We build self-driving platforms for laboratories and small workshops and sell them from a catalogue. Customers now ask for one that can see, pick up and set down parts, so we need a six-axis collaborative arm with wrist camera and two-finger gripper, on its own cabinet.

1. Volume: 300 a year.
2. Reach 900 mm with the tool pointing down. Payload 4 kg at the tool flange, gripper included.
3. Every joint turns at 150°/s or faster. Repeatability ±0.1 mm.
4. The gripper opens to at least 100 mm in 1.5 s or less and grips with at least 40 N. It comes off without tools and can be set at an angle of up to 50° either way.
5. Tool flange to ISO 9409-1-50-4-M6.
6. Supply: our 48 V battery, 220 W in typical work.
7. If power fails, neither the arm nor the gripped part may drop.
8. People work alongside. Stop buttons must be in reach from both long sides and from above, and must cut motor power within 1 s. The platform needs a signal that the arm is folded for driving.
9. Arm to IP54. Cabinet and gripper stay in dry rooms.
10. Mass: arm 25 kg at most, everything together 70 kg.
11. The cabinet fits on a platform top of 850 x 650 mm, with the arm's foot no more than 400 mm above it. The platform has M8 threads on two rectangles about one centre, 400 x 300 mm and 134 x 376 mm. Battery leads come up 25 mm ahead of that centre and 145 mm to its side.
12. One technician must be able to change a joint on site with hand tools, without rewiring the arm.
13. This is a premium product. Precision and life come before price, but tooling must suit these numbers.

We are machine builders with a light-alloy workshop. Our tooling budget allows only simple moulds and dies, and our two assemblers have no time for hand fitting.

The designer's answer:

**Loads**

1. **The shoulder sets the arm's size.** The gripper takes 1.1 kg of the 4 kg, which leaves 2.9 kg in the fingers. Stretched level, that part hangs about 1.2 m from the shoulder: 2.9 x 9.81 x 1.2 = 34 N m. With gripper, links and drives I estimate 122 N m. At the first wrist joint the same part gives 2.9 x 9.81 x 0.36 = 10 N m.

**Axes and joints**

2. **Links side by side.** The upper arm is 429 mm long and the forearm 411.5 mm. In one plane they would collide when folded, so the forearm stands 129.7 mm to the side. At their thickest the two tubes then pass with 129.7 - 58.5 - 43 = 28 mm between them.

3. **Two joint sizes, three of each.** Six small joints fail at the shoulder, since 53 N m peak is less than 122. Six large ones fail too. Gear and motor weigh 2.15 kg in the large size and 0.80 kg in the small. Large ones in the wrist would add 3 x 1.35 kg at 0.84 m, or 33 N m, and 155 N m is more than the shoulder's motor can lift for long.

4. **Strain wave gears, 100:1.** A planetary gear with 3 arcminutes of backlash would let the tool wander 0.8 mm at 900 mm. With the flexspline held, the ratio is 101. At 75 % efficiency:

| | Large, J1 to J3 | Small, J4 to J6 |
|---|---|---|
| Lasting torque | 0.16 x 11 A x 101 x 0.75 = 133 N m | 0.125 x 4.2 A x 101 x 0.75 = 39.8 N m, rated 39 |
| Peak torque | 181 N m | 53 N m |
| Gear's mean / peak limit | 140 / 204 N m | 39 / 54 N m |
| Speed from the motor | 3,000 / 101 rpm = 178°/s | 3,800 / 101 rpm = 226°/s |

The gear's own crossed rollers carry the bending. The small size has more torque than the wrist needs, but its 19 mm bore passes the 17 mm cable tube. Encoders on motor shaft and output tube are read from the two faces of one board.

**Holding on when the battery fails**

5. **A catch pin instead of a friction brake.** A two-faced friction brake of this radius needs 122 / 101 / (2 x 0.35 x 0.0146 m) = 118 N of clamping force, and its magnet must pull against all of it. Here a spring of about 1 N lifts a hardened pin between the four teeth of a ratchet, and a 1.5 N solenoid pushes it back. The ratchet sits in a slip clutch, so a sudden catch can't break the gear. It slips at 157 N x 0.35 x 2 x 14.6 mm = 1.6 N m, or 162 N m at a large joint. The price is up to 90° / 101 = 0.9° of sag before a tooth meets the pin.

**Wires and seams**

6. **Wires through the middle.** Slip rings would add wear and length at six joints. Instead, loose fine wires twist inside a 13 mm bore. Bus and camera pair have plugs under every cap, so each of J2 to J5 can be changed without unthreading the rest.

7. **Seams that part from outside.** Each spigot stands on a shoulder in a bored collar, with 0.02 mm of play. Radial screws clamp it, twelve M4 or eight M3, and four dowels clock it. In a large seam the peak torque puts 181 / (4 x 0.05 m) = 905 N on each dowel, and the same moment as bending puts 181 / 0.1 m = 1,810 N on two of them. Collars and spigots are reamed in one master jig, so any joint fits any arm. A rubber band covers the screws and rolls aside.

8. **Splash sealing.** Rubber lips run on hard stainless rings at the turning seams. Gaskets seal the caps, O-rings the base and gears, and liquid gasket the faces of pod, hood and tool flange.

**Hand and eye**

9. **Camera beside the flange.** The pod stands on the end module, so the camera looks along the gripper. The end module also has two M8 tool sockets.

10. **Swinging fingers that stay parallel.** Jaws on straight rails would need a body wider than the opening. Parallelogram links open 110 mm from a head 74 mm wide. An M6 x 1 screw drives them with 440 N. The weakest place is about 25° from straight, where each pad gets 220 x 10.4 / (55 x 0.906) = 46 N. The screw passes on only 24 % of its torque, so it can't be driven backwards, and the grip stays when power goes.

11. **Changer and tilt.** A sprung bolt wedges over a cross pin, and pressing its button frees the gripper. The gripper tilts ±60° between two ears, each clamped by an M6 screw.

12. **A separate gripper cable.** The gripper draws up to 1.8 A, more than the tool sockets' 1.5 A, and a stop must cut it. Its 6 mm cable therefore runs outside, in three free lengths: one for the wrist, one for shoulder and elbow, and one for the base.

**Cabinet and stops**

13. **A stiff foot in a light box.** The base bolts through the deck into a 20 mm plate on four posts of its own. At worst the shoulder's peak torque pulls over a corner of the 110 mm bolt square, which puts 181 / 0.156 m = 1,160 N on one M10 screw. Sheet panels close a frame of 40 mm profile.

14. **Stopping without software.** Three stop buttons lie in series on a two-channel relay. It signals at once, and after 0.5 s opens the contactor and drops the brakes. A non-contact switch tells the controller, across a 4 mm gap, that base and shoulder are parked. Alone it would pass an arm whose elbow or wrist still sticks out, so the controller reads their encoders too. Only when all agree does it close a relay contact to the platform, over a lead that leaves through the floor beside the battery's.

**Making, at 300 arms a year**

- Joint housings, 900 of each size: A356, gravity die cast round a sand core, then milled. A large one from solid would start as a block of nearly 6 kg. A thick place beside its stator bore needs a chill in the core.
- Base, upper arm, elbow, forearm and pod, 300 each: A356 sand castings. The two arm tubes are 3.2 mm thick along their waist.
- Flanges, carriers, shafts and changer: turned. Output flanges are 7075-T6 for their threads and dowel seats.
- Caps and camera hood: moulded in PC-ABS. Gaskets and bands: moulded rubber.
- Cabinet: laser-cut sheet and plate, sawn profile. Cable holders: printed PA12.
- Bought: gears, motors, bearings, solenoids, camera, controller and safety units.

**Assembly and service**

1. Bond the stator into the housing. Build bearings, shaft and rotor onto the gear, and screw it in.
2. Add output flange and brake. Set each clutch on a torque gauge to slip at 1.6 N m, or 0.41 in a small joint, then add the encoder rings and boards that cover it.
3. Build the cabinet and bolt down the base.
4. Join joints and links. At each seam lead the wires through, then fit dowels, screws and band.
5. Fit the end module, its pod, hood and tool flange set in liquid gasket, couple the camera plugs and close the caps.
6. Fit adapter, changer and gripper, then lay the outside cable.
7. To change a joint, first set two stands under the links beyond it, which would otherwise fall, and strap them on. Then open the caps, unplug, roll back the bands at its seams, take out the screws and draw the dowels by their threads. The stands are bought and come in the service kit: adjustable in height, with padded forks, and rated for 50 kg each, where the whole arm weighs 22.2 kg.

**Check against the brief**

Four changes have still to be worked out and are not in the model that follows: supply parts rated for the hardest move, the safety controller, the wires at J1 and J6, and wider bends for the gripper cable. They hold up its release, as does the trial of moves down at long reach.

- Volume: met for the pieces by the processes chosen. Two assemblers have about 11 hours for each arm, to be timed with the setting of six clutches. The master jig spares hand fitting at the seams.
- Reach: met. With the tool down, the last axis gets 429 + 411.5 + 106 = 946.5 mm from the shoulder.
- Payload: to be tested. 133 N m against an estimated 122 leaves little for a heavier gripper or constant work at full stretch.
- Speed: missed in moves down at long reach, which the controller slows for the brakes' sake. Whether less than 150°/s will do there has still to be asked of you; if not, the large joints need stronger clutches and gears. Otherwise to be tested under load. The motors allow 178°/s at the slowest joints, but the 10 A breaker leaves 480 W for the whole arm, and one large motor at full speed and lasting torque takes 1.76 x 314 = 553 W. Breaker, supply wires and bus plugs must be rated for the hardest move, its current to be worked out.
- Repeatability: to be tested.
- Gripper: opening met, 110 mm in 1.2 s. Grip is 46 N before pivot friction, to be tested. Near full opening the linkage gives about 250 N, so the controller lowers the current there, closing or opening, for hands as for wide parts. It holds the pads at about 50 N, which takes 50 / 250 = a fifth of the current at the widest. Removal: met, by a push button. Tilt: met, 60° against 50°.
- Tool flange: met, with four M6 on a 50 mm circle, 63 mm boss, 31.5 mm recess and 6 mm dowel hole.
- Supply: 48 V met; 220 W to be tested.
- Power failure: the brakes hold 162 N m against 122, to be tested. One large joint sags by up to 14 mm at 900 mm, plus what its clutch slips, and other joints add theirs. If you count that as a drop, which is not settled yet, the ratchet needs more teeth. Moving down at full speed: missed, since the part's 2.9 x (1.2 x 3.1)² / 2 = 20 J alone makes the spare 40 N m slip 0.5 rad, or 0.6 m, gear friction aside. The controller therefore slows moves down at long reach. The speed at which pin and clutch catch them in a short slip has to be found by trial. The gripped part needs a pad friction of 28.4 / (2 x 46) = 0.31, and more in a jolt, which the same trial must show.
- Stops: met, 0.5 s against 1 s, with a button on each long side and one on top.
- Parking signal: met. The relay contact to the platform is closed only while the switch shows base and shoulder parked and the encoders show elbow and wrist folded. Without power it opens.
- Work beside people: missed. Contact forces on people must be measured, as there are no torque sensors. Joint travel is limited only in software. Peak torque presses with 181 / 0.9 = 201 N at 900 mm, where ISO/TS 15066 allows a hand 140 N. A two-channel safety controller must watch joint angles, speeds and motor currents and stop the arm. How the joints report to it on two channels, and at what limits it stops them, has to be worked out.
- IP54: to be tested.
- Mass: arm met by estimate, 22.2 kg against 25. The total isn't shown: 62 to 67 kg against 70, before the new supply parts and safety controller. Both are to be weighed.
- Size: met, about 731 x 552 mm over screws and stop buttons, foot at 327 mm. Platform bolts and lead hole match.
- Joint change: met in layout for J2 to J5, to be timed. Missed at J1 and J6, where the bus wires must come out of their plug to pass the joint's tube. These wires must stay with the joint and unplug beyond it, in base and end module, where room has to be worked out.
- Life: not shown. For gears, bearings and twisting wires it has to be worked out from your duty cycle, then proved in an endurance run.
- Cost: not costed.
- Weak spot: near the ends of travel the gripper cable bends to an estimated 16 to 20 mm, where 45 mm is usual for lasting motion. Jobs that go there every cycle will wear it out sooner, so it unplugs from the changer and snaps out of its printed holders. That only eases replacement: longer free lengths or moved holders must widen the bends before release.

design.py (build123d, millimetres) builds the pieces and their assembly, and ends with product, the parts list, where each made piece names the folder of its shop programs. Its other words: bodies: what moves as one, the first standing still; joins: how the copies of a body hold; joints: a tree, each at 0 in the pose drawn; stops: copies that meet at the end of a range; loops: pins that close a linkage; couples: gears, screws, belts and cables; followers: pushed along until they touch; springs: their two ends; order: each copy with the way it comes from, and how far; show: about six seconds of the product at work; stands: false if it is held, hung or bolted down; mounted: what a wall, door or bench holds; yearly: how many are made in a year; spec: the ratings, loads, sizes and flows of such a product; drives: what moves each axis; tools: tool points with their payload; harnesses: wires and cables with their ends, holds and runs, cut to length. Part 1 of 5:

FILE: design.py
"""Six-axis collaborative arm, 900 mm reach and 4 kg payload, with wrist camera and two-finger gripper, on its cabinet."""

import itertools
import math
from collections import defaultdict
from dataclasses import dataclass
from functools import cache

from build123d import *


# ---- Axes and pose
SHOULDER_HEIGHT, SHOULDER_OFFSET, UPPER_ARM, ELBOW_OFFSET, FOREARM = 145.2, 146, 429, 129.7, 411.5
WRIST_OFFSET, FLANGE_OFFSET = 106, 113.2
POSE = (20.5, 6, 65.5, -66, 79, 6)  # J1 to J6, from the upright, stretched arm
TRAVEL = (270, 180, 155, 180, 180, 270)  # each way
GEAR_RATIO, GEAR_EFFICIENCY, PAYLOAD = 100, 0.75, 4

# ---- Fits and threads
SLIP, SPIGOT_PLAY, BEARING_PRESS, PIN_PRESS, RUBBER_PRESS, LEAD_IN, WAVE_SQUEEZE = 0.04, 0.1, 0.012, 0.02, 0.3, 0.5, 0.15
BOND = 0.06  # play for retaining compound; screws, nuts and posts are set with thread locker
PITCH = {2: 0.4, 2.5: 0.45, 3: 0.5, 4: 0.7, 5: 0.8, 6: 1, 8: 1, 10: 1.5, 12: 0.75, 16: 1.5, 25: 0.75}  # M8, and from M12 on, are fine threads
CLEARANCE = {2: 2.4, 2.5: 2.9, 3: 3.4, 4: 4.5, 5: 5.5, 6: 6.6, 8: 9, 10: 11}
CAP_HEAD = {2: 3.8, 2.5: 4.5, 3: 5.5, 4: 7, 5: 8.5, 6: 10, 8: 13, 10: 16}
SUNK_HEAD, BUTTON_HEAD = 2.24, 1.9  # head diameter over thread diameter


@dataclass(frozen=True)
class JointSize:
    """One size of joint module. z runs from the output to the cap, x into the neck; the origin is where their axes cross."""

    name: str
    reach: float  # to the seam at the output
    neck: float  # to the seam at the neck
    top: float  # to the top of the cap
    seam_d: float
    barrel: tuple  # (radius, z) along the outside, from the output's end to the cap's rim
    dish_d: float  # sunk field of the cap
    rim: tuple  # (z on the axis, slope) of the housing's slanted rim
    cap_edge: tuple  # the same of the cap's edge
    collar: float  # length of the collar that takes the next flange or link
    collar_d: float
    socket_d: float
    throat_d: float
    ring: float  # width of the seam ring
    collar_screws: int
    dowel: float  # diameter of the collar's dowels
    screw: int  # thread of the gear's and the collar's screws
    web: float  # of the output flange
    hub: float  # how far the flange's hub stands past the seam
    teeth_d: float
    spline_d: float
    spline: float
    spline_pcd: float
    spline_screws: int
    race_d: float
    gear_d: float
    gear_pcd: float
    outer_ring: float
    brim: float
    carrier: float
    journal_d: float
    bearing_d: float
    shaft_bore: float
    flange_seal_d: float
    carrier_seal_d: float
    stator_d: float
    stack: float
    winding: float  # overhang at each end of the stack
    gap_d: float
    rotor_bore: float
    floor: float  # z of the bulkhead's rear face
    bay_d: float
    channel: tuple  # (x, z, width) of the cable way beside the motor
    post_r: float
    post_angles: tuple
    top_post: float
    plugs: tuple  # mouths of the tube's, the neck's and the motor's plug on the driver board
    discs: tuple  # the clutch's disc springs: strip, free height of one, height of the stack as set
    preload: tuple  # the shaft bearings' wave washer, which also bears the wave generator's thrust: strip, free height, N as fitted
    torque_constant: float  # N m an ampere
    amps: tuple  # without end, and for seconds
    speed: float  # degrees a second

    mouth = property(lambda j: -j.reach + j.collar + SEAM_GAP)
    collar_step = property(lambda j: j.collar - LIP_ROOM)
    collar_end = property(lambda j: j.collar - 0.5)
    nose_d = property(lambda j: j.socket_d + 2 * COLLAR_NOSE)
    collar_screw = property(lambda j: (j.ring + j.collar_step) / 2)
    collar_grip = property(lambda j: 2 * j.screw + 4)  # length of the collar's screws and dowels
    face = property(lambda j: -j.reach + j.web)
    gear_front = property(lambda j: -j.reach + j.collar + 0.5 + j.screw)
    gear_back = property(lambda j: j.gear_front + j.outer_ring + j.brim)
    seat = property(lambda j: j.gear_back + j.carrier)
    rear_bearing = property(lambda j: j.seat - 0.5 - BEARING_WIDTH)
    stack_front = property(lambda j: j.seat + CARRIER_PILOT + 1 + j.winding)
    stack_back = property(lambda j: j.stack_front + j.stack)
    clutch = property(lambda j: j.floor + RATCHET_Z - LINING - CLUTCH_WASHER - j.discs[2])
    board_d = property(lambda j: j.bay_d - 1.5)
    well = property(lambda j: j.floor + DRIVER_Z + BOARD + j.top_post + WELL_FLOOR)


LARGE = JointSize(
    "Large", reach=79, neck=67, top=75, seam_d=117, barrel=((60.2, -30), (61, 10), (60.6, 40), (59.4, 58), (58.4, 66)), dish_d=81,
    rim=(39, 0.345), cap_edge=(50, 0.24), collar=17, collar_d=113, socket_d=100, throat_d=90, ring=5, collar_screws=12, dowel=6, screw=4,
    web=6, hub=6, teeth_d=63.5, spline_d=85, spline=8, spline_pcd=77, spline_screws=12, race_d=90, gear_d=110, gear_pcd=102,
    outer_ring=17, brim=3, carrier=4, journal_d=35, bearing_d=47, shaft_bore=29, flange_seal_d=68, carrier_seal_d=93,
    stator_d=85, stack=23, winding=5.5, gap_d=63, rotor_bore=51, floor=10, bay_d=110, channel=(46, -14, 38),
    post_r=49.5, post_angles=(45, 135, 225, 315), top_post=27, plugs=((0, -25), (27, -6), (31, 14)),
    discs=(0.55, 1.2, 2.8), preload=(0.6, 1.9, 180), torque_constant=0.16, amps=(11, 15), speed=180)
SMALL = JointSize(
    "Small", reach=59, neck=47, top=55, seam_d=86, barrel=((44.3, -22), (45, 3), (44.6, 26), (43.6, 42), (42.8, 49)), dish_d=56,
    rim=(24.5, 0.46), cap_edge=(31.5, 0.36), collar=13, collar_d=82, socket_d=72, throat_d=64, ring=3.6, collar_screws=8, dowel=4, screw=3,
    web=5, hub=5.8, teeth_d=43.2, spline_d=60, spline=6.5, spline_pcd=54, spline_screws=8, race_d=64, gear_d=80, gear_pcd=74,
    outer_ring=12.5, brim=2.5, carrier=3, journal_d=25, bearing_d=37, shaft_bore=19, flange_seal_d=47, carrier_seal_d=66,
    stator_d=60, stack=10, winding=4.5, gap_d=43, rotor_bore=33, floor=3, bay_d=80, channel=(33, -12, 32),
    post_r=35.5, post_angles=(60, 180, 300), top_post=14, plugs=((0, -20), (22, -2), (21.5, 12)),
    discs=(0.4, 0.85, 2), preload=(0.4, 1.6, 60), torque_constant=0.125, amps=(4.2, 5.7), speed=225)
SEAM_GAP, GEAR_SCREWS, BEARING_WIDTH, PRELOAD_WASHER, CARRIER_PILOT, AIR_GAP = 0.3, 12, 7, 0.8, 1.5, 0.6
SEAM_PLAY, SEAM_DOWELS, DOWEL_PLAY = 0.02, 4, 0.01  # spigots H7/js6; dowels pressed in the spigot and G7 in the collar
EXTRACTION_THREAD = {6: 4, 4: 2.5}  # in a dowel's outer end
COLLAR_NOSE, LIP_ROOM, LIP_FREE, LIP_STRETCH, BAND_STRETCH = 1.5, 2, 3.2, 2.2, 1.2
SEAL_CORD, SEAL_GROOVE, SEAL_DEPTH = 1, 1.5, 0.8
BEAD, BEAD_WIDTH = {LARGE: 0.9, SMALL: 0.6}, 1.2  # of the cap's gasket, squeezed flat when the cap seats on its posts
TUBE_D, TUBE_BORE, TUBE_HEAD_D, TUBE_HEAD, TUBE_END_D, TUBE_PLAY = 17, 13, 21, 1, 16, 0.03
HUB_SCREW_D, HUB_SCREW, HUB_FLAT = 3, 4, 0.6  # two set screws in the motor shaft bear on flats of the wave generator's hub
LEAD_HOLE_D, LEAD_HOLE_Y = 6, 12  # the motor's leads pass here
CAP_WALL, DISH, WELL_D, WELL_FLOOR, BLEND = 2.2, 1.5, 8, 1.8, 2.5

# ---- Brake and board stack of every joint; heights from the bulkhead
SHAFT_D, SHAFT_BORE, SHAFT_FLATS, SHAFT_END_D, SHAFT_SHOULDER_D, BULKHEAD_BORE = 25, 19, 23, 22, 28, 32
STEADY_D, STEADY, STEADY_Z = 23, 4, -3  # bearing 6703 in the motor shaft carries the cable tube's free end
CLUTCH_D, CLUTCH_BORE, CLUTCH_WASHER, LINING, CLUTCH_DISCS = 33, 25.4, 1, 0.5, 3
RATCHET_Z, RATCHET, RATCHET_TIP, RATCHET_LAND, RATCHET_FLANK, RATCHET_TEETH = 7.5, 2, 22.8, 3, 30, 4
CLUTCH_NUT, CLUTCH_NUT_PCD, CLUTCH_NUT_Z, CLUTCH_THREAD = 2.5, 29, RATCHET_Z + RATCHET + LINING + CLUTCH_WASHER, 3.4  # M25 x 0.75
BRAKE_X, BRAKE_CLEAR = -24.5, 0.7
BRAKE_SLOT, BRAKE_LIFT = RATCHET_Z - BRAKE_CLEAR, RATCHET + 2 * BRAKE_CLEAR
BRAKE_TOWER_D, BRAKE_SPIGOT_D, BRAKE_POCKET, BRAKE_FOOT, BRAKE_SCREWS = 14, 12, 3.5, 4.5, ((-30.5, 13), (-30.5, -13))
CATCH_D, CATCH, CATCH_PLAY, CATCH_BORE, CATCH_CUP = 8, 9.5, 0.06, 5, 7
SPRING_D, SPRING_WIRE, SPRING_FREE, SPRING_COILS = 4.6, 0.3, 17, 9
SPRING_FITTED = BRAKE_POCKET + BRAKE_SLOT - CATCH + CATCH_CUP
SOLENOID_D, SOLENOID, SOLENOID_Z, SOLENOID_NOSE, SOLENOID_THREAD = 13, 24, 16, 5, 6
BOARD, ENCODER_Z, MIDDLE_POST = 1.6, 20, 8
DRIVER_Z = ENCODER_Z + BOARD + MIDDLE_POST
SCALE_D, SCALE, SCALE_HUB, SCALE_TRACKS, SENSOR, SENSOR_GAP = 34, 1.3, 3.5, (30.56, 23.36), 0.9, 0.4  # master and nonius track of iC-MU150
MOTOR_SCALE_Z, OUTPUT_SCALE_Z = ENCODER_Z - SENSOR - SENSOR_GAP, ENCODER_Z + BOARD + SENSOR + SENSOR_GAP
SET_SCREW_D, SET_SCREW, SET_SCREW_ANGLE = 2.5, 4, 155
SHAFT_STEP, SHAFT_END, TUBE_END = 13.6, MOTOR_SCALE_Z - SCALE, OUTPUT_SCALE_Z + SCALE + SCALE_HUB
BUSH_D, BUSH_LIP, BUS_D = 14, 1, {LARGE: 5, SMALL: 4}
TIE_POST, TIE_POST_Y, TIE_Z = 30, -10, 17
COUPLING_AT = {LARGE: (20, -8, DRIVER_Z + 18), SMALL: (15, -8, DRIVER_Z + 14)}  # the camera pair's plugs, over the driver board
BOARD_LINK_AT, BRAKE_PLUG_AT = (-19, -22), (-20, 21)
BUS = ["+48V", "+48V", "GND", "GND", "+24V", "GND", "SAFE_24V", "BACKUP", "CMD_P", "CMD_N"]
WRIST_FEED = ["WRIST_48V"] * 2  # two more pins of a large board's tube socket, behind its fuse
DIGITAL_PORT, ANALOGUE_PORT = ["TOOL_24V", "DI1", "DI2", "DI3", "DO1", "DO2", "DO3", "GND"], ["TOOL_24V", "AI", "GND"]
TOOL_PORTS = {"Tool socket": DIGITAL_PORT, "Sensor socket": ANALOGUE_PORT}
M8_AMPS = {3: 3, 4: 3, 8: 1.5}  # of an IEC 61076-2-104 connector's contact, by its number of pins
CAMERA_PLUG, KEY_PLUG = ["+5V", "CAM_N", "CAM_P", "GND", "+24V", "LIGHT"], [net for k in range(1, 6) for net in (f"KEY{k}", "GND")]
CAMERA_PAIR = ["CAM_N", "CAM_P"]
CAMERA_LINE = [*CAMERA_PAIR, "GND"]
GRIPPER_PLUG, COUNTER_PLUG = ["GRIP_24V", "GND", "RS_A", "RS_B"], ["+3V3", "GND", "COUNT_A", "COUNT_B"]

# ---- Base and links
BASE_D, BASE_RIM, BASE_CONE_D, BASE_BORE = 178, 8, 172, 116
BASE_SEAL_D = 126  # keeps water on the deck out of the base
BASE_HEIGHT = SHOULDER_HEIGHT - LARGE.reach
BOLT_SQUARE, BOLT_SEAT, SCALLOP_D, BASE_DOWEL_Y = 110, 12, 25, 74
BASE_DOWEL_D, BASE_DOWEL_DEPTH, BASE_SLOT = 6, 8, 8  # a hole and a slot for the deck's two ISO 2338 dowels
GLAND_ANGLE, GLAND_Z, GLAND_R = 175, 17, 72
UPPER_ARM_WAIST = ((56.5, 100), (52, 130), (48, 165), (46, UPPER_ARM / 2))  # (radius, from J2); the other half mirrors it
FOREARM_WAIST = ((41, 98), (38, 128), (35.5, 168), (34.5, 214))
LINK_WALL, ELBOW_RISE, ELBOW_SWELL = 3.2, 64, 7
STRAP_AT, STRAP_WIDTH, STRAP = 193, 25, 2
# The saddle on the strap turns the gripper's cable square to the forearm, so that its loop stands clear on the wrist's far side
SADDLE_END, SADDLE_SKEW, SADDLE_LEAN, SADDLE_TURN, SADDLE_FOOT = (13, 42, 168), 20, 36, 72, (26, 18)
ANCHOR_ANGLE, ANCHOR_END, ANCHOR_PITCH, ANCHOR_TURN, ANCHOR_FOOT = 90, (67, 0, -5), 10, 100, 26  # holds the cable on J1's housing
CHANNEL_R, CHANNEL_WALL, CHANNEL_SLIT, CHANNEL_GRIP = 25, 1.6, 3.5, 6  # of saddle and anchor

# ---- End module and camera pod; z from the tool flange's face, x toward the pod
END_SEAM = SMALL.reach - FLANGE_OFFSET
END_FRONT, END_BORE, END_PCD, LIGHT_RING, LIGHT_RING_BORE = -13, 68, 75, 4, 82
TOOL_D, TOOL_RISE, TOOL_PCD, TOOL_RECESS_D, TOOL_DOWEL_D, TOOL_DOWEL_DEPTH = 63, 6, 50, 31.5, 6, 7  # ISO 9409-1-50-4-M6
PORT_Z, PORT_ANGLES, PORT_SEAT = -39, (90, 132), 42
IO_BOARD_D, IO_POST_R, IO_POST, IO_TIE_POST, IO_TIE = 64, 27, 8, (-6.5, 0), 20
POD_Z, POD_SEAT, POD_RELIEF, POD_RELIEF_Z = -32, SMALL.seam_d / 2, 0.2, END_FRONT - LIGHT_RING - 0.5
# The neck flares down onto the end module: (x, rearmost z, foremost z, width)
NECK_ROWS = ((29, -54, -7.5, 56), (35, -54.5, -7.5, 51.5), (40, -53, -7.5, 45), (46, -50.5, -7.5, 40), (53, -52.5, -7.5, 43), (60, -52, -7.5, 44))
POD_SOLE = 35.5  # the saddle's edges are faced back to a land
POD_WAY_D, POD_DOWEL_Z, POD_SCREW_X, POD_SCREW_Y, POD_SCREW_SLANT, POD_SCREW_GRIP = 9, -45, 41.2, 10, 30, 8
POD_SEAM, POD_FRONT, CAMERA_X, CAMERA_POSTS = -4, 57, 78, 47
# (z, lowest x, highest x, width)
POD_ROWS = ((-58.5, 62.5, 84, 24), (-55, 55, 92, 41), (-50, 50.5, 96.5, 51), (-42, 47.5, 100, 58),
            (-30, 46, 102.3, 61.5), (-16, 46, 103, 62), (POD_SEAM, 46, 103, 62))
HOOD_ROWS = ((POD_SEAM, 53, 103, 62), (30, 55.5, 101, 60.6), (POD_FRONT, 58, 98, 59))
HOOD_WALL, WINDOW, CAMERA_POST = 2, 2, 50
LIGHT_BOARD_Z = POD_SEAM + 1 + CAMERA_POST + HOOD_WALL
BUTTON_X, BUTTON_Z, BUTTON_SEAT, BUTTON_FIELD = 73, (-42, -22), 26.5, 21
REAR_BUTTON_SEAT, FIELD_LINE_D, FIELD_LINE = POD_ROWS[0][0], 2, 0.5

# ---- Adapter, changer and gripper; z as above, the fingers open along y
TOOL_SHIFT, ADAPTER_BOSS, ADAPTER_FRONT = 25, 6, 16
ADAPTER_SLOT, ADAPTER_SLOT_DEPTH = 7, 5.5  # shuts in the dowel that stands in the ISO 9409-1 flange
CHANGER_D, CHANGER_SEAM, CHANGER_FRONT, CHANGER_PILOT_D = 71, 31, 41, 24
LATCH_D, LATCH_Z, LATCH_BUTTON = 12, 23.5, 7
CHANGER_SPIGOT_D, CHANGER_SPIGOT, CHANGER_PORT_SEAT, CHANGER_KEY_AT, CROSS_PIN_D, CROSS_PIN_Z = 26, 12, 34, (0, -24), 4, 24
LATCH_TRAVEL, LATCH_RESERVE, LATCH_WEDGE, LATCH_FLOOR, LATCH_CUP, KEEPER_AT, KEEPER_D = 5.5, 1.5, 6, -32, 12, (27, 6), 3
LATCH_SPRING_D, LATCH_SPRING_WIRE, LATCH_SPRING_FREE, LATCH_SPRING_COILS = 8, 0.8, 27, 8  # 13 N latched, 21 N pressed
CONTACTS_AT, CONTACTS_D, CONTACTS, CONTACTS_GAP, CONTACTS_WAY = (0, 20.5), 11, 2.2, 0.6, 9
TILT_Z, TILT_D, TILT_EAR, TILT_FOOT, TILT_COVER, TILT_COVER_SCREWS = 61, 41, 6, 30, 2, 29
TILT_TRAVEL, TILT_ROUND, TRUNNION_D, TRUNNION, TILT_STOP_R, TILT_STOP_SLOT = 60, 17, 14, 2, 10, 3.2
BODY_BACK, BODY_WIDTH, BODY_HALF, HEAD_WIDTH, SHELL_EDGE, CHEEK = 43, 52, 16.5, 74, 3, 2
BODY_OUTLINE = ((BODY_WIDTH / 2, BODY_BACK), (BODY_WIDTH / 2, 117), (HEAD_WIDTH / 2, 126), (HEAD_WIDTH / 2, 142), (13, 158))
CHEEK_OUTLINE = ((15, 124), (33.5, 133), (33.5, 140), (12, 154.5))
BODY_SCREWS, LID_PLAY = ((-18, 120), (18, 120), (-18.2, 64), (18.2, 64)), 0.05
BAY_BACK, BAY_FRONT, BAY_WIDTH, BAY_HALF, BAY_DEPTH, WIRE_SLOT = 52, 106, 45, 11.5, 15, 8
MOUTH = ((BAY_WIDTH / 2, 127), (HEAD_WIDTH, 139), (HEAD_WIDTH, 170))
MOTOR_FACE, MOTOR_D, MOTOR_LENGTH, MOTOR_PLATE, MOTOR_SCREWS, SPINDLE_END = 110, 22, 50, 6, 17, 149
MOTOR_SEAT = MOTOR_D + 12  # between the round ends of the motor plate and of its slot, which centre the spindle and so the fingers
OUTER_PIVOT, INNER_PIVOT, FINGER_LINK = (17, 134), (7.5, 150.5), 55
FINGER_SHUT, FINGER_OPEN = -2, 75  # 110 mm between the pads
FINGER_ANGLE = (FINGER_SHUT + FINGER_OPEN) / 2
FINGER_GAP, FINGER_PLATE, FINGER_PIN, NUT_PIN_Y, SHIELD_PINS = 12, 3, 3, 7, (20, 40)
NUT_STROKE = round((OUTER_PIVOT[0] - NUT_PIN_Y) * math.tan(math.radians(FINGER_OPEN - FINGER_ANGLE)), 2)  # each way
NUT_LENGTH = 2 * (INNER_PIVOT[1] - FINGER_PIN / 2 - OUTER_PIVOT[1] - NUT_STROKE)  # fully open, it meets the inner pivots; the counter is zeroed there
PAD_LENGTH, PAD_WIDTH, PAD, JAW, PAD_Z = 31, 19, 2, 3, 44
TOE_IN = 0.4  # degrees; under grip the pivots' play brings the pads parallel
STATUS_AT, STATUS_D = (101, 2), 3
PAD_FACE = -OUTER_PIVOT[0] - FINGER_LINK * math.sin(math.radians(FINGER_SHUT))
GRIPPER_BOARD_Z, GRIPPER_BOARD_SIZE, GRIPPER_BOARD_SCREWS, GRIPPER_BOARD_BOSS = 88.5, (44, 33), ((-18, 12.5), (18, 12.5)), 2
GUARD, GUARD_DEPTH, GUARD_SCREWS = 2.5, 33, ((-64, 13), (-62, 23))
GUARD_WALLS = (((-49, 8), 211, 32), ((-83, 13), 43, 27))  # where each leaves the floor: start (x, z), heading, length
GUARD_LIP, GUARD_LIP_ANGLE, GUARD_LIP_R, GUARD_SLOT, GUARD_SLOTS_AT = 8, 85, 5, (11, 5), ((22, 13), (10, 13))
GUARD_ARM, GUARD_ARM_SCREWS = 3, (-8, -20)
TAB_ROOT, TAB_SKEW, TAB_BEND, TAB_R, TAB_SIZE, TAB_CLIP = (9, 20), 19, 20, 4, (20, 24), (5, 18)  # the arm's tab points the cable forward
TOOL_CABLE_D = 6

# ---- Cabinet
DECK_Z, DECK, CABINET_BACK, CABINET_FRONT, CABINET_HALF, SHEET = 327, 6, -367, 309, 250, 2
FRAME_HALF = CABINET_HALF - SHEET
NOSE = ((329, FRAME_HALF), (359, 114))  # deck and floor overhang the door
DECK_SEAM, TONGUE_X, TONGUE_HALF, SEAM = 38, -102, 155, 1
PROFILE, PROFILE_WEB, PROFILE_CELL = 40, 10, 13  # the frame
POST_X, POST_Y = (CABINET_BACK + PROFILE / 2, 67, CABINET_FRONT - PROFILE / 2), FRAME_HALF - PROFILE / 2
BAYS, RAIL_SCREWS = ((POST_X[0], -POST_X[1]), POST_X[1:]), ((-224,), (107, 249))
BED_SIZE, BED, BED_SCREWS = (2 * POST_X[1] + PROFILE, 2 * FRAME_HALF), 20, (150, 380)
CORNER, CORNER_WIDTH, CORNER_WALL, CORNER_HOLE = 40, 36, 5, 25
SCREEN_SCREW_AT, RING_LUG = (5, 32), 0.8  # inside the base, for the robot cable's screen
CABLE_HOLE_AT, CABLE_HOLE_D = (-138, 0), 44
PANEL_SEAM, PANEL_TAB, PANEL_TAB_HEIGHT, PANEL_SCREW_Z = 49, 88, 168, (42, DECK_Z / 2, DECK_Z - 42)
VENT_X, VENT_WIDTH, VENTS = -210, 12, ((90, -90, 180), (63, 165, 188), (36, -105, 177))  # (radius, from, through)
SIDE_STOP_X, STOP_HOLE = 132, 22.3
CONSOLE_AT, CONSOLE_SIZE, CONSOLE_SCREWS = (-244, 17), (202, 300), (184, 280)
KEYPAD_AT, KEYPAD_SIZE, DISPLAY_AT, DISPLAY_SIZE = (-226, 67), (88, 162), (-219, -75), (76, 70)
TOP_STOP_AT, KEYS_AT, SPARE_HOLES = (-203, 112), ((-252, 118), (-227, 13), (-199, 13), (-256, 13)), ((-313, 68), (-313, -24))
STOP_PLATE_SIZE = (40, 32)
HINGE_X, HINGE_Y, HINGE_Z, HINGE, HINGE_LEAF, HINGE_HOLES = 321, -POST_Y + PROFILE / 2, (55, 288), 50, 6, (PROFILE / 2, 30)
DIN_AT, DIN_LENGTH, TERMINAL_BLOCK = (-20, 0), 600, 195
DUCT_AT, DUCT_SIZE, DUCT_WALL, DUCT_SLOT, DUCT_PITCH = (DIN_AT[0], 80), (560, 40, 100), 2, 10, 20
CONTROLLER_AT, CONTROLLER_SIZE, CONTROLLER_FOOT = (-100, 140), (150, 70, 120), 12

# ---- Parking switch
CLAMP_Z, CLAMP_WIDTH, CLAMP_D, CLAMP_SPLIT, CLAMP_EAR, CLAMP_SCREW_R = -61.5, 10.5, 134, 48, 82, 74
TARGET_ANGLE, TARGET_R, TARGET_SIZE, SWITCH_SCREWS = 137, 86, (32, 48, 13), 23
TARGET_ARM, INSERT_D, INSERT = 6, 5, 8
SWITCH_AT, SWITCH_SIZE, SWITCH_Z, SWITCH_BRACKET = (2, -104), (42, 25, 13), 19, (52, 38, 24)
TARGET_Z = -SWITCH_AT[1] - SHOULDER_OFFSET  # in the reader's plane


# ======== Features that many pieces share
def polar(radius, angle):
    return radius * math.cos(math.radians(angle)), radius * math.sin(math.radians(angle))


def frame(origin, z, x=None):
    return Location(Plane(origin=origin, z_dir=z, x_dir=x))


def section(points):
    """Half the cross-section of a round piece, from (radius, z) corners."""
    with BuildSketch(Plane.XZ) as half:
        with BuildLine():
            Polyline(*points, close=True)
        make_face()
    return half.sketch


def rod(d, z0, z1, mode=Mode.ADD):
    with Locations((0, 0, (z0 + z1) / 2)):
        Cylinder(d / 2, abs(z1 - z0), mode=mode)


def slab(length, width, z0, z1, mode=Mode.ADD):
    with Locations((0, 0, (z0 + z1) / 2)):
        Box(length, width, abs(z1 - z0), mode=mode)


def hexagon(flats, z0, z1, mode=Mode.ADD):
    with BuildSketch(Plane.XY.offset(z0)) as outline:
        RegularPolygon(flats / 2, 6, major_radius=False)
    extrude(outline.sketch, z1 - z0, mode=mode)


def ring(d, bore, z0, z1):
    with BuildPart() as piece:
        rod(d, z0, z1)
        rod(bore, z0, z1, Mode.SUBTRACT)
    return piece.part


def turned(points):
    with BuildPart() as piece:
        revolve(section(points), Axis.Z)
    return piece.part


@dataclass
class Holes:
    """Like holes. Each place is a mouth, its z pointing out of the metal. Kinds: drill, flat, ream, tap, and sink for a countersunk screw."""

    kind: str
    size: float
    depth: float
    places: list
    through: bool = False

    d = property(lambda h: CLEARANCE[h.size] if h.kind == "sink" else h.size)
    core_d = property(lambda h: round((h.size - PITCH[h.size]) * 20) / 20)
    core_depth = property(lambda h: h.depth + 2 * PITCH[h.size])
    sink_d = property(lambda h: SUNK_HEAD * h.size)

    def only(self, *numbers):
        return Holes(self.kind, self.size, self.depth, [self.places[k] for k in numbers], self.through)


def drill(*groups):
    for holes in groups:
        with Locations(*holes.places):
            rod(holes.d, -holes.depth, 0.2, Mode.SUBTRACT)
            if holes.kind == "tap" and not holes.through:
                rod(holes.core_d, -holes.core_depth, 0, Mode.SUBTRACT)
            if holes.kind == "sink":
                add(turned([(0, -holes.sink_d / 2 + 1), (1, -holes.sink_d / 2 + 1), (holes.sink_d / 2 + 0.2, 0.2), (0, 0.2)]), mode=Mode.SUBTRACT)


def on_face(z, points, up=1):
    return [frame((x, y, z), (0, 0, up), (1, 0, 0)) for x, y in points]


def bolt_circle(d, count, start=None):
    return [polar(d / 2, (180 / count if start is None else start) + 360 * k / count) for k in range(count)]


def radial(radius, z, angle):
    return frame((*polar(radius, angle), z), (*polar(1, angle), 0), (0, 0, 1))


def all_round(d, z, count):
    return [radial(d / 2, z, 360 * (k + 0.5) / count) for k in range(count)]


def corners(length, width, at=(0, 0)):
    return [(at[0] + a * length / 2, at[1] + b * width / 2) for a, b in ((1, 1), (-1, 1), (-1, -1), (1, -1))]


def mirrored(points):
    return [*points, *((-x, y) for x, y in reversed(points))]


FLIP = Rot(180, 0, 0)


# ======== Joint modules
def neck_seam(j):
    return frame((j.neck, 0, 0), (1, 0, 0), (0, 0, 1))


# A spigot stands on its collar's shoulder and fills the bore, so the radial screws (class 10.9; M4 3.5 kN, M3 2 kN) clamp the two walls together.
# Four fitted dowels clock the seam and can carry it alone: the peak of 181 N m puts 0.9 kN on each as torque and 1.8 kN as bending, 56 MPa in its seat.
# Collars and spigots are reamed in one master jig, which rests on the shoulder.
def collar_profile(j):
    """The collar stands on a seam, along z. It holds a flange or a link's spigot, and carries the seam's ring, band and lip seal."""
    inner, outer, nose = j.socket_d / 2, j.collar_d / 2, j.nose_d / 2
    return [(inner, 0), (outer, 0), (outer, j.collar_step), (nose, j.collar_step), (nose, j.collar_end),
            (inner + LEAD_IN, j.collar_end), (inner, j.collar_end - LEAD_IN)]


def collar_holes(j, seam):
    wall = (j.collar_d - j.socket_d) / 2
    return Holes("sink", j.screw, wall + 0.5, [seam * at for at in all_round(j.collar_d, j.collar_screw, j.collar_screws)], through=True)


def spigot_holes(j, seam, bore):
    return Holes("tap", j.screw, (j.socket_d - bore) / 2 + 0.5,
                 [seam * at for at in all_round(j.socket_d, j.collar_screw, j.collar_screws)], through=True)


def dowel_places(j, seam, d):
    return [seam * radial(d / 2, j.collar_screw, 360 * k / SEAM_DOWELS) for k in range(SEAM_DOWELS)]


def collar_dowels(j, seam):
    return Holes("ream", j.dowel + DOWEL_PLAY, (j.collar_d - j.socket_d) / 2 + 0.5, dowel_places(j, seam, j.collar_d), through=True)


def spigot_dowels(j, seam, bore):
    return Holes("ream", j.dowel - PIN_PRESS, (j.socket_d - bore) / 2 + 0.5, dowel_places(j, seam, j.socket_d), through=True)


def slant(height, slope):
    return Plane(origin=(0, 0, height), x_dir=(1, 0, slope), z_dir=(-slope, 0, 1))


@cache
def barrel(j, wall=0):
    """The outside of housing, gasket and cap as one body; with a wall, the room inside it."""
    side = [(j.seam_d / 2 - wall, j.mouth), *((r - wall, z) for r, z in j.barrel)]
    top, crown = j.top - wall, j.barrel[-1][0] - (j.top - j.barrel[-1][1]) - 1
    with BuildPart() as body:
        with BuildSketch(Plane.XZ):
            with BuildLine():
                Spline(*side)
                TangentArc((crown, top), side[-1], tangent=(1, 0))
                Polyline((crown, top), (j.dish_d / 2 + 2 * DISH, top), (j.dish_d / 2, top - DISH), (0, top - DISH), (0, j.mouth), side[0])
            make_face()
        revolve(axis=Axis.Z)
    return body.part


@cache
def housing_outside(j):
    with BuildPart() as body:
        add(barrel(j), rotation=(0, 0, 180))
        with Locations(neck_seam(j)):
            rod(j.seam_d, -j.neck, 0)
        fillet([e for e in body.edges().filter_by(GeomType.BSPLINE) if e.center().X > 0], BLEND)
    return body.part


@cache
def throat(j):
    """The room in the neck, and the cable way that leads from it past the motor to the boards."""
    skirt, cup = j.gear_d / 2 + 3.2, j.bay_d / 2 + 0.5
    x, z, width = j.channel
    with BuildPart() as room:
        with Locations(neck_seam(j)):
            rod(j.throat_d, -j.neck + 5, 0)
        revolve(section([(0, j.mouth), (skirt, j.mouth), (skirt, j.seat), (cup, j.seat + 3), (cup, j.floor - 1), (0, j.floor - 1)]),
                Axis.Z, mode=Mode.SUBTRACT)
        rod(j.bay_d - 2, j.floor - 1, j.top, Mode.SUBTRACT)
        with BuildSketch(Plane.YZ.offset(x)):
            with Locations((0, (z + j.floor + 8) / 2)):
                RectangleRounded(width, j.floor + 8 - z, 4)
        extrude(amount=j.neck - x)
    return room.part


def gear_bore_profile(j):
    gear, stator, windings = j.gear_d / 2, j.stator_d / 2, j.stator_d / 2 - 1
    end = j.stack_back + j.winding + 0.5
    return [(0, j.mouth), (gear + LEAD_IN, j.mouth), (gear, j.mouth + LEAD_IN), (gear, j.seat),
            (stator + LEAD_IN, j.seat), (stator, j.seat + LEAD_IN),
            (stator, j.stack_back), (windings, j.stack_back), (windings, end), (0, end)]


def posts(j):
    return [polar(j.post_r, angle) for angle in j.post_angles]


def tie_post(j):
    """The wires are tied to a post at the mouth of the cable way."""
    return j.channel[0] - 3, TIE_POST_Y


def lead_exit(j):
    """Where the three phase leads leave the rear winding."""
    return math.sqrt((j.stator_d / 2 - 2) ** 2 - LEAD_HOLE_Y**2), LEAD_HOLE_Y, j.stack_back + j.winding - 1


def housing_holes(j):
    x, y, z = lead_exit(j)
    return {"gear": Holes("tap", j.screw, 3 * j.screw + 0.5, on_face(j.seat, bolt_circle(j.gear_pcd, GEAR_SCREWS), -1)),
            "posts": Holes("tap", 3, 7, on_face(j.floor, [*posts(j), tie_post(j)])),
            "brake seat": Holes("flat", BRAKE_SPIGOT_D, BRAKE_POCKET, on_face(j.floor, [(BRAKE_X, 0)])),
            "brake": Holes("tap", 4, 7, on_face(j.floor, BRAKE_SCREWS), through=j is LARGE),
            "leads": Holes("flat", LEAD_HOLE_D, j.channel[0] - x + 2, [frame((j.channel[0], y, z), (1, 0, 0))]),
            "collar": collar_holes(j, neck_seam(j)), "dowels": collar_dowels(j, neck_seam(j))}


def housing(j):
    with BuildPart() as piece:
        add(housing_outside(j))
        split(bisect_by=slant(*j.rim), keep=Keep.BOTTOM)
        add(neck_seam(j) * turned(collar_profile(j)))
        add(throat(j), mode=Mode.SUBTRACT)
        rod(j.bay_d, j.floor, j.top, Mode.SUBTRACT)
        revolve(section(gear_bore_profile(j)), Axis.Z, mode=Mode.SUBTRACT)
        rod(BULKHEAD_BORE, j.seat, j.floor, Mode.SUBTRACT)
        drill(*housing_holes(j).values())
    return piece.part


def screw_wells(j, wall, z0, z1):
    """Notches in the cap's rim, open outward, with draft; with a wall, the bosses round them."""
    with BuildPart() as wells:
        for angle in j.post_angles:
            with BuildSketch(Plane.XY.offset(z0).rotated((0, 0, angle))):
                with Locations((j.post_r + 10, 0)):
                    SlotCenterToCenter(20, WELL_D + 2 * wall)
            extrude(amount=z1 - z0, taper=-2)
    return wells.part


@cache
def cap_outside(j):
    with BuildPart() as body:
        add(barrel(j))
        add(screw_wells(j, 0, j.well, j.top + 1), mode=Mode.SUBTRACT)
    return body.part


@cache
def cap_room(j):
    with BuildPart() as room:
        add(barrel(j, CAP_WALL))
        add(screw_wells(j, WELL_FLOOR, j.well - WELL_FLOOR, j.top + 1), mode=Mode.SUBTRACT)
        with Locations(*posts(j)):
            rod(CLEARANCE[3], j.well - WELL_FLOOR, j.well)
    return room.part


def cap(j):
    with BuildPart() as piece:
        add(cap_outside(j))
        split(bisect_by=slant(*j.cap_edge), keep=Keep.TOP)
        add(cap_room(j), mode=Mode.SUBTRACT)
    return piece.part


def cap_gasket(j):
    """The pale wedge between housing and cap."""
    with BuildPart() as piece:
        add(barrel(j))
        split(bisect_by=slant(*j.rim), keep=Keep.TOP)
        split(bisect_by=slant(*j.cap_edge), keep=Keep.BOTTOM)
        rod(j.bay_d, j.mouth, j.top, Mode.SUBTRACT)
        bead = ring(j.bay_d + 4 * BEAD_WIDTH, j.bay_d + 2 * BEAD_WIDTH, j.mouth, j.top).split(slant(*j.rim), Keep.BOTTOM)
        add(bead.split(slant(j.rim[0] - BEAD[j], j.rim[1]), Keep.TOP))
    return piece.part


def seam_ring_profile(j):
    inner, outer = (j.collar_d + 2 * SPIGOT_PLAY) / 2, j.seam_d / 2 + 0.2
    return [(inner, 0), (outer, 0), (outer, j.ring - 0.4), (outer - 0.4, j.ring), (inner, j.ring)]


def seam_band(j):
    """An endless rubber band over the collar's screws and dowels, drawn unstretched; it is rolled aside for service."""
    return ring(j.seam_d - BAND_STRETCH / 2, j.collar_d - BAND_STRETCH, j.ring, j.collar_step + 0.9)


def lip_seal(j):
    """Drawn as fitted: stretched 2 to 3 % onto the collar's nose, its greased lip bent back 1.2 by a slide ring or a link's shoulder"""
    bore, root = (j.nose_d - RUBBER_PRESS) / 2, j.nose_d / 2 + 1.2
    heel, tip = (j.collar_d - BAND_STRETCH) / 2 - 0.1, j.seam_d / 2 - 0.6
    half = [(bore, 0), (heel, 0), (heel, 0.5), (root, 0.5), (root, 0.8), (tip, LIP_ROOM - 0.45), (tip, LIP_ROOM + 0.1), (root, 1.4), (bore, 1.4)]
    return turned([(r, j.collar_step + z) for r, z in half])


def seam_dowel(j):
    with BuildPart() as piece:
        add(dowel(j.dowel, j.collar_grip))
        rod(EXTRACTION_THREAD[j.dowel], j.collar_grip - j.dowel, j.collar_grip, Mode.SUBTRACT)
    return piece.part


def slide_ring(j):
    """Hard, bright-rolled strip on the housing's mouth, for the lip to run on"""
    return ring(j.seam_d - 0.4, j.gear_d + 2 * LEAD_IN, 0, SEAM_GAP)


def output_flange_profile(j):
    seam, hub, end = -j.reach, -j.reach - j.hub, -j.reach + j.collar_end
    rim, pilot, pocket, floor = (j.socket_d - SEAM_PLAY) / 2, j.spline_d / 2, j.bearing_d / 2, j.face - BEARING_WIDTH - PRELOAD_WASHER
    return [(TUBE_D / 2 + 0.3, hub), (pocket - 1, hub), (pocket + 2.5, hub + 3.5), (pocket + 2.5, seam), (rim - LEAD_IN, seam), (rim, seam + LEAD_IN),
            (rim, end), (pilot + LEAD_IN, end), (pilot, end - LEAD_IN), (pilot, j.face), (pocket + LEAD_IN, j.face), (pocket, j.face - LEAD_IN),
            (pocket, floor), (TUBE_D / 2, floor), (TUBE_D / 2, hub + 0.3)]


def output_flange_holes(j):
    return {"spline": Holes("drill", CLEARANCE[j.screw], j.web, on_face(j.face, bolt_circle(j.spline_pcd, j.spline_screws)), through=True),
            "collar": spigot_holes(j, Pos(0, 0, -j.reach), j.spline_d), "dowels": spigot_dowels(j, Pos(0, 0, -j.reach), j.spline_d)}


def output_flange(j):
    with BuildPart() as piece:
        revolve(section(output_flange_profile(j)), Axis.Z)
        add(ring(j.flange_seal_d + SEAL_GROOVE, j.flange_seal_d - SEAL_GROOVE, j.face - SEAL_DEPTH, j.face), mode=Mode.SUBTRACT)
        drill(*output_flange_holes(j).values())
    return piece.part


def cable_tube_profile(j):
    hub, step, end = -j.reach - j.hub, j.floor + OUTPUT_SCALE_Z, j.floor + TUBE_END
    shank, tip = (TUBE_D - TUBE_PLAY) / 2, (TUBE_END_D - TUBE_PLAY) / 2
    return [(TUBE_BORE / 2, hub - TUBE_HEAD), (TUBE_HEAD_D / 2, hub - TUBE_HEAD), (TUBE_HEAD_D / 2, hub), (shank, hub),
            (shank, step - LEAD_IN), (shank - 0.2, step), (tip, step), (tip, end - 0.3), (tip - 0.3, end), (TUBE_BORE / 2, end)]


def bearing_carrier_profile(j):
    pocket, pilot, back = j.bearing_d / 2, (j.stator_d - SLIP) / 2, j.seat + CARRIER_PILOT
    front, shoulder, rim = j.rear_bearing, j.rear_bearing + BEARING_WIDTH, j.gear_d / 2 - 0.2
    return [(pocket + LEAD_IN, front), (pocket + 2, front), (pocket + 2, j.gear_back), (rim, j.gear_back), (rim, j.seat), (pilot, j.seat),
            (pilot, back - 0.3), (pilot - 0.3, back), (pocket - 2, back), (pocket - 2, shoulder), (pocket, shoulder), (pocket, front + LEAD_IN)]


def bearing_carrier_holes(j):
    return Holes("drill", CLEARANCE[j.screw], j.carrier, on_face(j.gear_back, bolt_circle(j.gear_pcd, GEAR_SCREWS), -1), through=True)


def bearing_carrier(j):
    with BuildPart() as piece:
        revolve(section(bearing_carrier_profile(j)), Axis.Z)
        add(ring(j.carrier_seal_d + SEAL_GROOVE, j.carrier_seal_d - SEAL_GROOVE, j.gear_back, j.gear_back + SEAL_DEPTH), mode=Mode.SUBTRACT)
        drill(bearing_carrier_holes(j))
    return piece.part


def motor_shaft_profile(j):
    bore, seat, nose = (j.journal_d + BOND) / 2, (j.rotor_bore - BOND) / 2, j.journal_d / 2 + 1.8
    front, rotor, back = j.rear_bearing + BEARING_WIDTH, j.stack_front - 2, j.stack_back + 3
    clutch, step, end, tip = j.clutch, j.floor + SHAFT_STEP, j.floor + SHAFT_END, (SHAFT_END_D - TUBE_PLAY) / 2
    steady, shoulder = (STEADY_D - BEARING_PRESS) / 2, j.floor + STEADY_Z + STEADY
    return [(bore + LEAD_IN, front), (nose, front), (nose, rotor - 2), (seat + 1.5, rotor - 2),
            (seat + 1.5, rotor), (seat, rotor), (seat, back - LEAD_IN), (seat - LEAD_IN, back),
            (SHAFT_SHOULDER_D / 2, back), (SHAFT_SHOULDER_D / 2, clutch), (SHAFT_D / 2, clutch), (SHAFT_D / 2, step - 0.3),
            (SHAFT_D / 2 - 0.3, step), (tip, step), (tip, end - 0.3), (tip - 0.3, end),
            (SHAFT_BORE / 2, end), (SHAFT_BORE / 2, shoulder + 1), (steady - 0.9, shoulder), (steady, shoulder),
            (steady, j.stack_back + LEAD_IN), (steady + LEAD_IN, j.stack_back), (bore, j.stack_back), (bore, front + LEAD_IN)]


def hub_seats(j, radius):
    return [radial(radius, j.stack_front + 3, angle) for angle in (0, 180)]


def hub_screws(j):
    """The rotor covers them, so that they cannot work out."""
    return Holes("tap", HUB_SCREW_D, (j.rotor_bore - j.journal_d) / 2 + 0.5, hub_seats(j, j.rotor_bore / 2), through=True)


def motor_shaft(j):
    with BuildPart() as piece:
        revolve(section(motor_shaft_profile(j)), Axis.Z)
        with Locations((0, SHAFT_FLATS / 2 + 2), (0, -SHAFT_FLATS / 2 - 2)):  # two flats drive the clutch's washers
            slab(SHAFT_D, 4, j.clutch, j.floor + SHAFT_STEP, Mode.SUBTRACT)
        drill(hub_screws(j))
    return piece.part


def board_outline(j, bore):
    """Both boards are round, with a notch over the cable way."""
    with BuildSketch() as flat:
        Circle(j.board_d / 2)
        with Locations((j.channel[0] - 4 + 15, 0)):
            RectangleRounded(30, j.channel[2] + 2, 2, mode=Mode.SUBTRACT)
        with Locations(tie_post(j)):
            Circle(3.5, mode=Mode.SUBTRACT)
        Circle(bore / 2, mode=Mode.SUBTRACT)
        with Locations((BRAKE_X, 0)):
            Circle((SOLENOID_D + 1) / 2, mode=Mode.SUBTRACT)
        with Locations(*posts(j)):
            Circle(1.6, mode=Mode.SUBTRACT)
    return flat.sketch


def flat_piece(outline, thickness):
    with BuildPart() as piece:
        extrude(outline, thickness)
    return piece.part


def encoder_board(j):
    return flat_piece(board_outline(j, TUBE_D + 2), BOARD)


def driver_outline(j):
    return board_outline(j, BUSH_D)


def driver_board(j):
    with BuildPart() as piece:
        extrude(driver_outline(j), BOARD)
        if j is LARGE:  # the pegs of the two bus sockets, Micro-Fit 2 x 6 and 2 x 5
            for socket, peg in ((Pos(j.plugs[0]) * Rot(0, 0, 90), 5.35), (Pos(j.plugs[1]), 3.85)):
                with Locations(socket), Locations((-4.6, peg), (-4.6, -peg)):
                    rod(3, 0, BOARD, Mode.SUBTRACT)
    return piece.part


def wire_bush(j):
    """Slit rubber bush in the driver board: it grips the bus on the axis, where it leaves the tube"""
    with BuildPart() as piece:
        rod(BUSH_D + 2 * BUSH_LIP, -BUSH_LIP, BOARD + 2 * BUSH_LIP)
        add(ring(2 * BUSH_D, BUSH_D, 0, BOARD), mode=Mode.SUBTRACT)
        rod(BUS_D[j], -BUSH_LIP, BOARD + 2 * BUSH_LIP, Mode.SUBTRACT)
    return piece.part


def make_large_housing():
    return housing(LARGE)

def make_small_housing():
    return housing(SMALL)


def make_large_cap():
    return cap(LARGE)


def make_small_cap():
    return cap(SMALL)


def make_large_cap_gasket():
    return cap_gasket(LARGE)


def make_small_cap_gasket():
    return cap_gasket(SMALL)


def make_large_seam_ring():
    return turned(seam_ring_profile(LARGE))


def make_small_seam_ring():
    return turned(seam_ring_profile(SMALL))


def make_large_link_ring():
    return turned(seam_ring_profile(LARGE))


def make_small_link_ring():
    return turned(seam_ring_profile(SMALL))


def make_large_seam_band():
    return seam_band(LARGE)


def make_small_seam_band():
    return seam_band(SMALL)


def make_large_lip_seal():
    return lip_seal(LARGE)


def make_small_lip_seal():
    return lip_seal(SMALL)


def make_large_slide_ring():
    return slide_ring(LARGE)


def make_small_slide_ring():
    return slide_ring(SMALL)


def make_large_seam_dowel():
    return seam_dowel(LARGE)


def make_small_seam_dowel():
    return seam_dowel(SMALL)


def make_large_output_flange():
    return output_flange(LARGE)


def make_small_output_flange():
    return output_flange(SMALL)


def make_large_cable_tube():
    return turned(cable_tube_profile(LARGE))


def make_small_cable_tube():
    return turned(cable_tube_profile(SMALL))


def make_large_bearing_carrier():
    return bearing_carrier(LARGE)


def make_small_bearing_carrier():
    return bearing_carrier(SMALL)


def make_large_motor_shaft():
    return motor_shaft(LARGE)


def make_small_motor_shaft():
    return motor_shaft(SMALL)


def make_large_wire_bush():
    return wire_bush(LARGE)


def make_small_wire_bush():
    return wire_bush(SMALL)


def make_large_encoder_board():
    return encoder_board(LARGE)


def make_small_encoder_board():
    return encoder_board(SMALL)


def make_large_driver_board():
    return driver_board(LARGE)


def make_small_driver_board():
    return driver_board(SMALL)


# ---- Bought parts of a joint: the gear's teeth and rollers are left undrawn
def raceway(j, gap):
    r, z = j.race_d / 2 + gap, j.gear_front + j.outer_ring / 2
    return [(r, z - 2.5), (r + 2.5, z), (r, z + 2.5)]


def gear_outer_ring(j):
    inner, outer, back = j.race_d / 2 + 0.06, (j.gear_d - SLIP) / 2, j.gear_front + j.outer_ring
    with BuildPart() as piece:
        revolve(section([(inner, j.gear_front), *raceway(j, 0.06), (inner, back), (outer, back), (outer, j.gear_front)]), Axis.Z)
        with Locations(*bolt_circle(j.gear_pcd, GEAR_SCREWS)):
            rod(CLEARANCE[j.screw], j.gear_front, back, Mode.SUBTRACT)
    return piece.part


def gear_inner_ring(j):
    inner, outer, front, back = j.teeth_d / 2 + 1, j.race_d / 2, j.face + j.spline, j.gear_front + j.outer_ring - 0.5
    nose, step = j.spline_d / 2 - 0.2, j.gear_front - 2
    return turned([(inner, front), (nose, front), (nose, step), (outer, step), *raceway(j, 0), (outer, back), (inner, back)])


def flexspline(j):
    cup, rim, brim, root = j.teeth_d / 2, j.gear_d / 2 - 0.2, j.gear_back - j.brim, j.carrier_seal_d / 2 - 1.5
    with BuildPart() as piece:
        revolve(section([(cup - 0.5, j.face + 0.5), (cup, j.face + 0.5), (cup, brim), (rim, brim), (rim, j.gear_back), (root, j.gear_back),
                         (root, brim + 0.5), (cup - 0.5, brim + 0.5)]), Axis.Z)
        with Locations(*bolt_circle(j.gear_pcd, GEAR_SCREWS)):
            rod(CLEARANCE[j.screw], brim, j.gear_back, Mode.SUBTRACT)
    return piece.part


def spline_threads(j):
    return Holes("tap", j.screw, j.spline, on_face(j.face, bolt_circle(j.spline_pcd, j.spline_screws), -1), through=True)


def circular_spline(j):
    with BuildPart() as piece:
        rod(j.spline_d - SLIP, j.face, j.face + j.spline)
        chamfer(piece.edges().sort_by(Axis.Z)[0], LEAD_IN)
        rod(j.teeth_d + 0.4, j.face, j.face + j.spline, Mode.SUBTRACT)
        drill(spline_threads(j))
    return piece.part


def wave_generator(j):
    with BuildPart() as piece:
        rod(j.journal_d, j.face - BEARING_WIDTH, j.stack_back - 1)
        chamfer(piece.edges().filter_by(GeomType.CIRCLE), LEAD_IN)
        rod(j.journal_d + 3, j.face, j.rear_bearing)
        rod(j.teeth_d - 1.3, j.face + 0.8, j.face + j.spline)
        rod(j.shaft_bore, -j.reach - j.hub, j.floor, Mode.SUBTRACT)
        with Locations(*hub_seats(j, j.journal_d / 2 - HUB_FLAT)):
            slab(2 * HUB_SCREW_D, j.journal_d, 0, 2, Mode.SUBTRACT)
    return piece.part


def ball_track(r):
    return [(r, BEARING_WIDTH / 2 - 1.7), (r + 1.7, BEARING_WIDTH / 2), (r, BEARING_WIDTH / 2 + 1.7)]


def bearing_inner(j):
    bore, land = (j.journal_d - BEARING_PRESS) / 2, j.journal_d / 2 + 1.9
    return turned([(bore, 0), (land, 0), *ball_track(land), (land, BEARING_WIDTH), (bore, BEARING_WIDTH)])


def bearing_outer(j):
    rim, land = j.bearing_d / 2, j.journal_d / 2 + 2.1
    return turned([(land, 0), *ball_track(land), (land, BEARING_WIDTH), (rim - 0.3, BEARING_WIDTH),
                   (rim, BEARING_WIDTH - 0.3), (rim, 0.3), (rim - 0.3, 0)])


def steady_track(gap):
    r = TUBE_D / 2 + 1 + gap
    return [(r, 0), (r, STEADY / 2 - 0.8), (r + 0.8, STEADY / 2), (r, STEADY / 2 + 0.8), (r, STEADY)]


def make_steady_bearing_inner():
    return turned([(TUBE_D / 2, 0), *steady_track(0), (TUBE_D / 2, STEADY)])


def make_steady_bearing_outer():
    return turned([*steady_track(0.1), (STEADY_D / 2, STEADY), (STEADY_D / 2, 0)])


def wave_washer(d, bore, strip, fitted):
    """Four waves, a little higher than the gap that they are fitted in."""
    r, low, high = (d + bore) / 4, -WAVE_SQUEEZE, fitted - strip + WAVE_SQUEEZE
    wave = mirrored([(-d, high), (-0.95 * r, high), (-0.75 * r, low), (-0.62 * r, low), (-0.1 * r, high)])
    with BuildPart() as piece:
        with BuildSketch(Plane.XZ):
            Polygon(*wave, *((x, z + strip) for x, z in reversed(wave)), align=None)
        extrude(amount=d, both=True)
        add(ring(d, bore, -1, fitted + 1), mode=Mode.INTERSECT)
    return piece.part


def bearing_washer(j):
    return wave_washer(j.bearing_d - 1, j.bearing_d - 6, j.preload[0], PRELOAD_WASHER)


def stator(j):
    with BuildPart() as piece:
        with BuildSketch(Plane.XY.offset(j.stack_front)):
            Circle((j.stator_d - SPIGOT_PLAY) / 2)
            Circle(j.gap_d / 2, mode=Mode.SUBTRACT)
            with PolarLocations(j.gap_d / 2, 18):
                Rectangle(2.4, 1.2, mode=Mode.SUBTRACT)
        extrude(amount=j.stack)
    return piece.part


def winding(j):
    with BuildPart() as piece:
        add(ring(j.stator_d - 4, j.gap_d + 2.6, 0, j.winding))
        with PolarLocations((j.stator_d + j.gap_d) / 4, 18):
            slab(j.stator_d / 4, 1, 1.5, j.winding, Mode.SUBTRACT)
    return piece.part


def rotor(j):
    with BuildPart() as piece:
        with BuildSketch(Plane.XY.offset(j.stack_front - 2)):
            Circle(j.gap_d / 2 - AIR_GAP)
            Circle(j.rotor_bore / 2, mode=Mode.SUBTRACT)
            with PolarLocations(j.gap_d / 2 - AIR_GAP, 16):
                Rectangle(4, 0.6, mode=Mode.SUBTRACT)
        extrude(amount=j.stack + 4)
    return piece.part


def o_ring(d):
    with BuildPart() as piece:
        Torus(d / 2, SEAL_CORD / 2)
    return piece.part


def make_large_gear_outer_ring():
    return gear_outer_ring(LARGE)


def make_small_gear_outer_ring():
    return gear_outer_ring(SMALL)


def make_large_gear_inner_ring():
    return gear_inner_ring(LARGE)


def make_small_gear_inner_ring():
    return gear_inner_ring(SMALL)


def make_large_flexspline():
    return flexspline(LARGE)


def make_small_flexspline():
    return flexspline(SMALL)


def make_large_circular_spline():
    return circular_spline(LARGE)


def make_small_circular_spline():
    return circular_spline(SMALL)


def make_large_wave_generator():
    return wave_generator(LARGE)


def make_small_wave_generator():
    return wave_generator(SMALL)


def make_large_bearing_inner():
    return bearing_inner(LARGE)


def make_small_bearing_inner():
    return bearing_inner(SMALL)


def make_large_bearing_outer():
    return bearing_outer(LARGE)


def make_small_bearing_outer():
    return bearing_outer(SMALL)


def make_large_bearing_washer():
    return bearing_washer(LARGE)


def make_small_bearing_washer():
    return bearing_washer(SMALL)


def make_large_stator():
    return stator(LARGE)


def make_small_stator():
    return stator(SMALL)


def make_large_winding():
    return winding(LARGE)


def make_small_winding():
    return winding(SMALL)


def make_large_rotor():
    return rotor(LARGE)


def make_small_rotor():
    return rotor(SMALL)


def make_large_flange_seal():
    return o_ring(LARGE.flange_seal_d)


def make_small_flange_seal():
    return o_ring(SMALL.flange_seal_d)


def make_large_carrier_seal():
    return o_ring(LARGE.carrier_seal_d)


def make_small_carrier_seal():
    return o_ring(SMALL.carrier_seal_d)


# ======== Brake, the same in all joints; drawn released
# A spring lifts the catch pin between the ratchet's teeth: 0.7 N engaged, 1.1 N released. The solenoid pushes straight on it.
# The ratchet slips between two dry linings (friction 0.35, mean radius 14.6) on washers that are keyed to the shaft. Three disc springs in series
# press them with 157 N in a large joint and 40 N in a small one, and stay elastic when flat (232 N and 62 N). On a torque gauge the nut is set to
# a slip of 1.6 N m or 0.41 N m, +-6 %, and locked with wicking compound: 162 and 41 N m at the joint, between gravity's 122 and 12 and the gears'
# repeated peaks of 204 and 54. Linings of 0.3 to 0.42 move the ratchet by 0.25 either way.
def brake_bracket_holes():
    return {"screws": Holes("drill", CLEARANCE[4], BRAKE_FOOT, on_face(BRAKE_FOOT, BRAKE_SCREWS), through=True),
            "solenoid": Holes("tap", SOLENOID_THREAD, SOLENOID_Z - BRAKE_SLOT - BRAKE_LIFT, on_face(SOLENOID_Z, [(BRAKE_X, 0)]), through=True),
            "guide": Holes("flat", CATCH_D, BRAKE_SLOT + BRAKE_LIFT + BRAKE_POCKET - 0.5, on_face(0.5 - BRAKE_POCKET, [(BRAKE_X, 0)], -1))}


def brake_bracket_body():
    (x, y), tower = BRAKE_SCREWS[0], BRAKE_TOWER_D / 2
    with BuildPart() as body:
        with BuildSketch() as foot:
            half = [(BRAKE_X + tower, 5), (x + 3, y + 4.5), (x - 4.5, y + 4.5), (x - 4.5, y - 4), (BRAKE_X - tower, 4)]
            Polygon(*half, *((a, -b) for a, b in reversed(half)), align=None)
            fillet(foot.vertices(), 3.5)
        extrude(amount=BRAKE_FOOT)
        with Locations((BRAKE_X, 0)):
            rod(BRAKE_TOWER_D - 0.4, 0, SOLENOID_Z)
            rod(BRAKE_SPIGOT_D - SLIP, 0.5 - BRAKE_POCKET, 0)
    return body.part


def make_brake_bracket():
    with BuildPart() as piece:
        add(brake_bracket_body())
        drill(*brake_bracket_holes().values())
        slab(2 * (RATCHET_TIP + BRAKE_CLEAR), BRAKE_TOWER_D, BRAKE_SLOT, BRAKE_SLOT + BRAKE_LIFT, Mode.SUBTRACT)  # the teeth pass here
    return piece.part


def catch_pin_profile(stock=0):
    r, cup = (CATCH_D - CATCH_PLAY) / 2, CATCH_BORE / 2
    return [(cup, 0), (r - 0.3, 0), (r + stock, 0.3 + stock), (r + stock, CATCH), (0, CATCH), (0, CATCH_CUP), (cup, CATCH_CUP)]


def make_catch_pin():
    return turned(catch_pin_profile())


def make_brake_spring():
    return ring(SPRING_D, SPRING_D - 2 * SPRING_WIRE, 0, SPRING_FITTED)
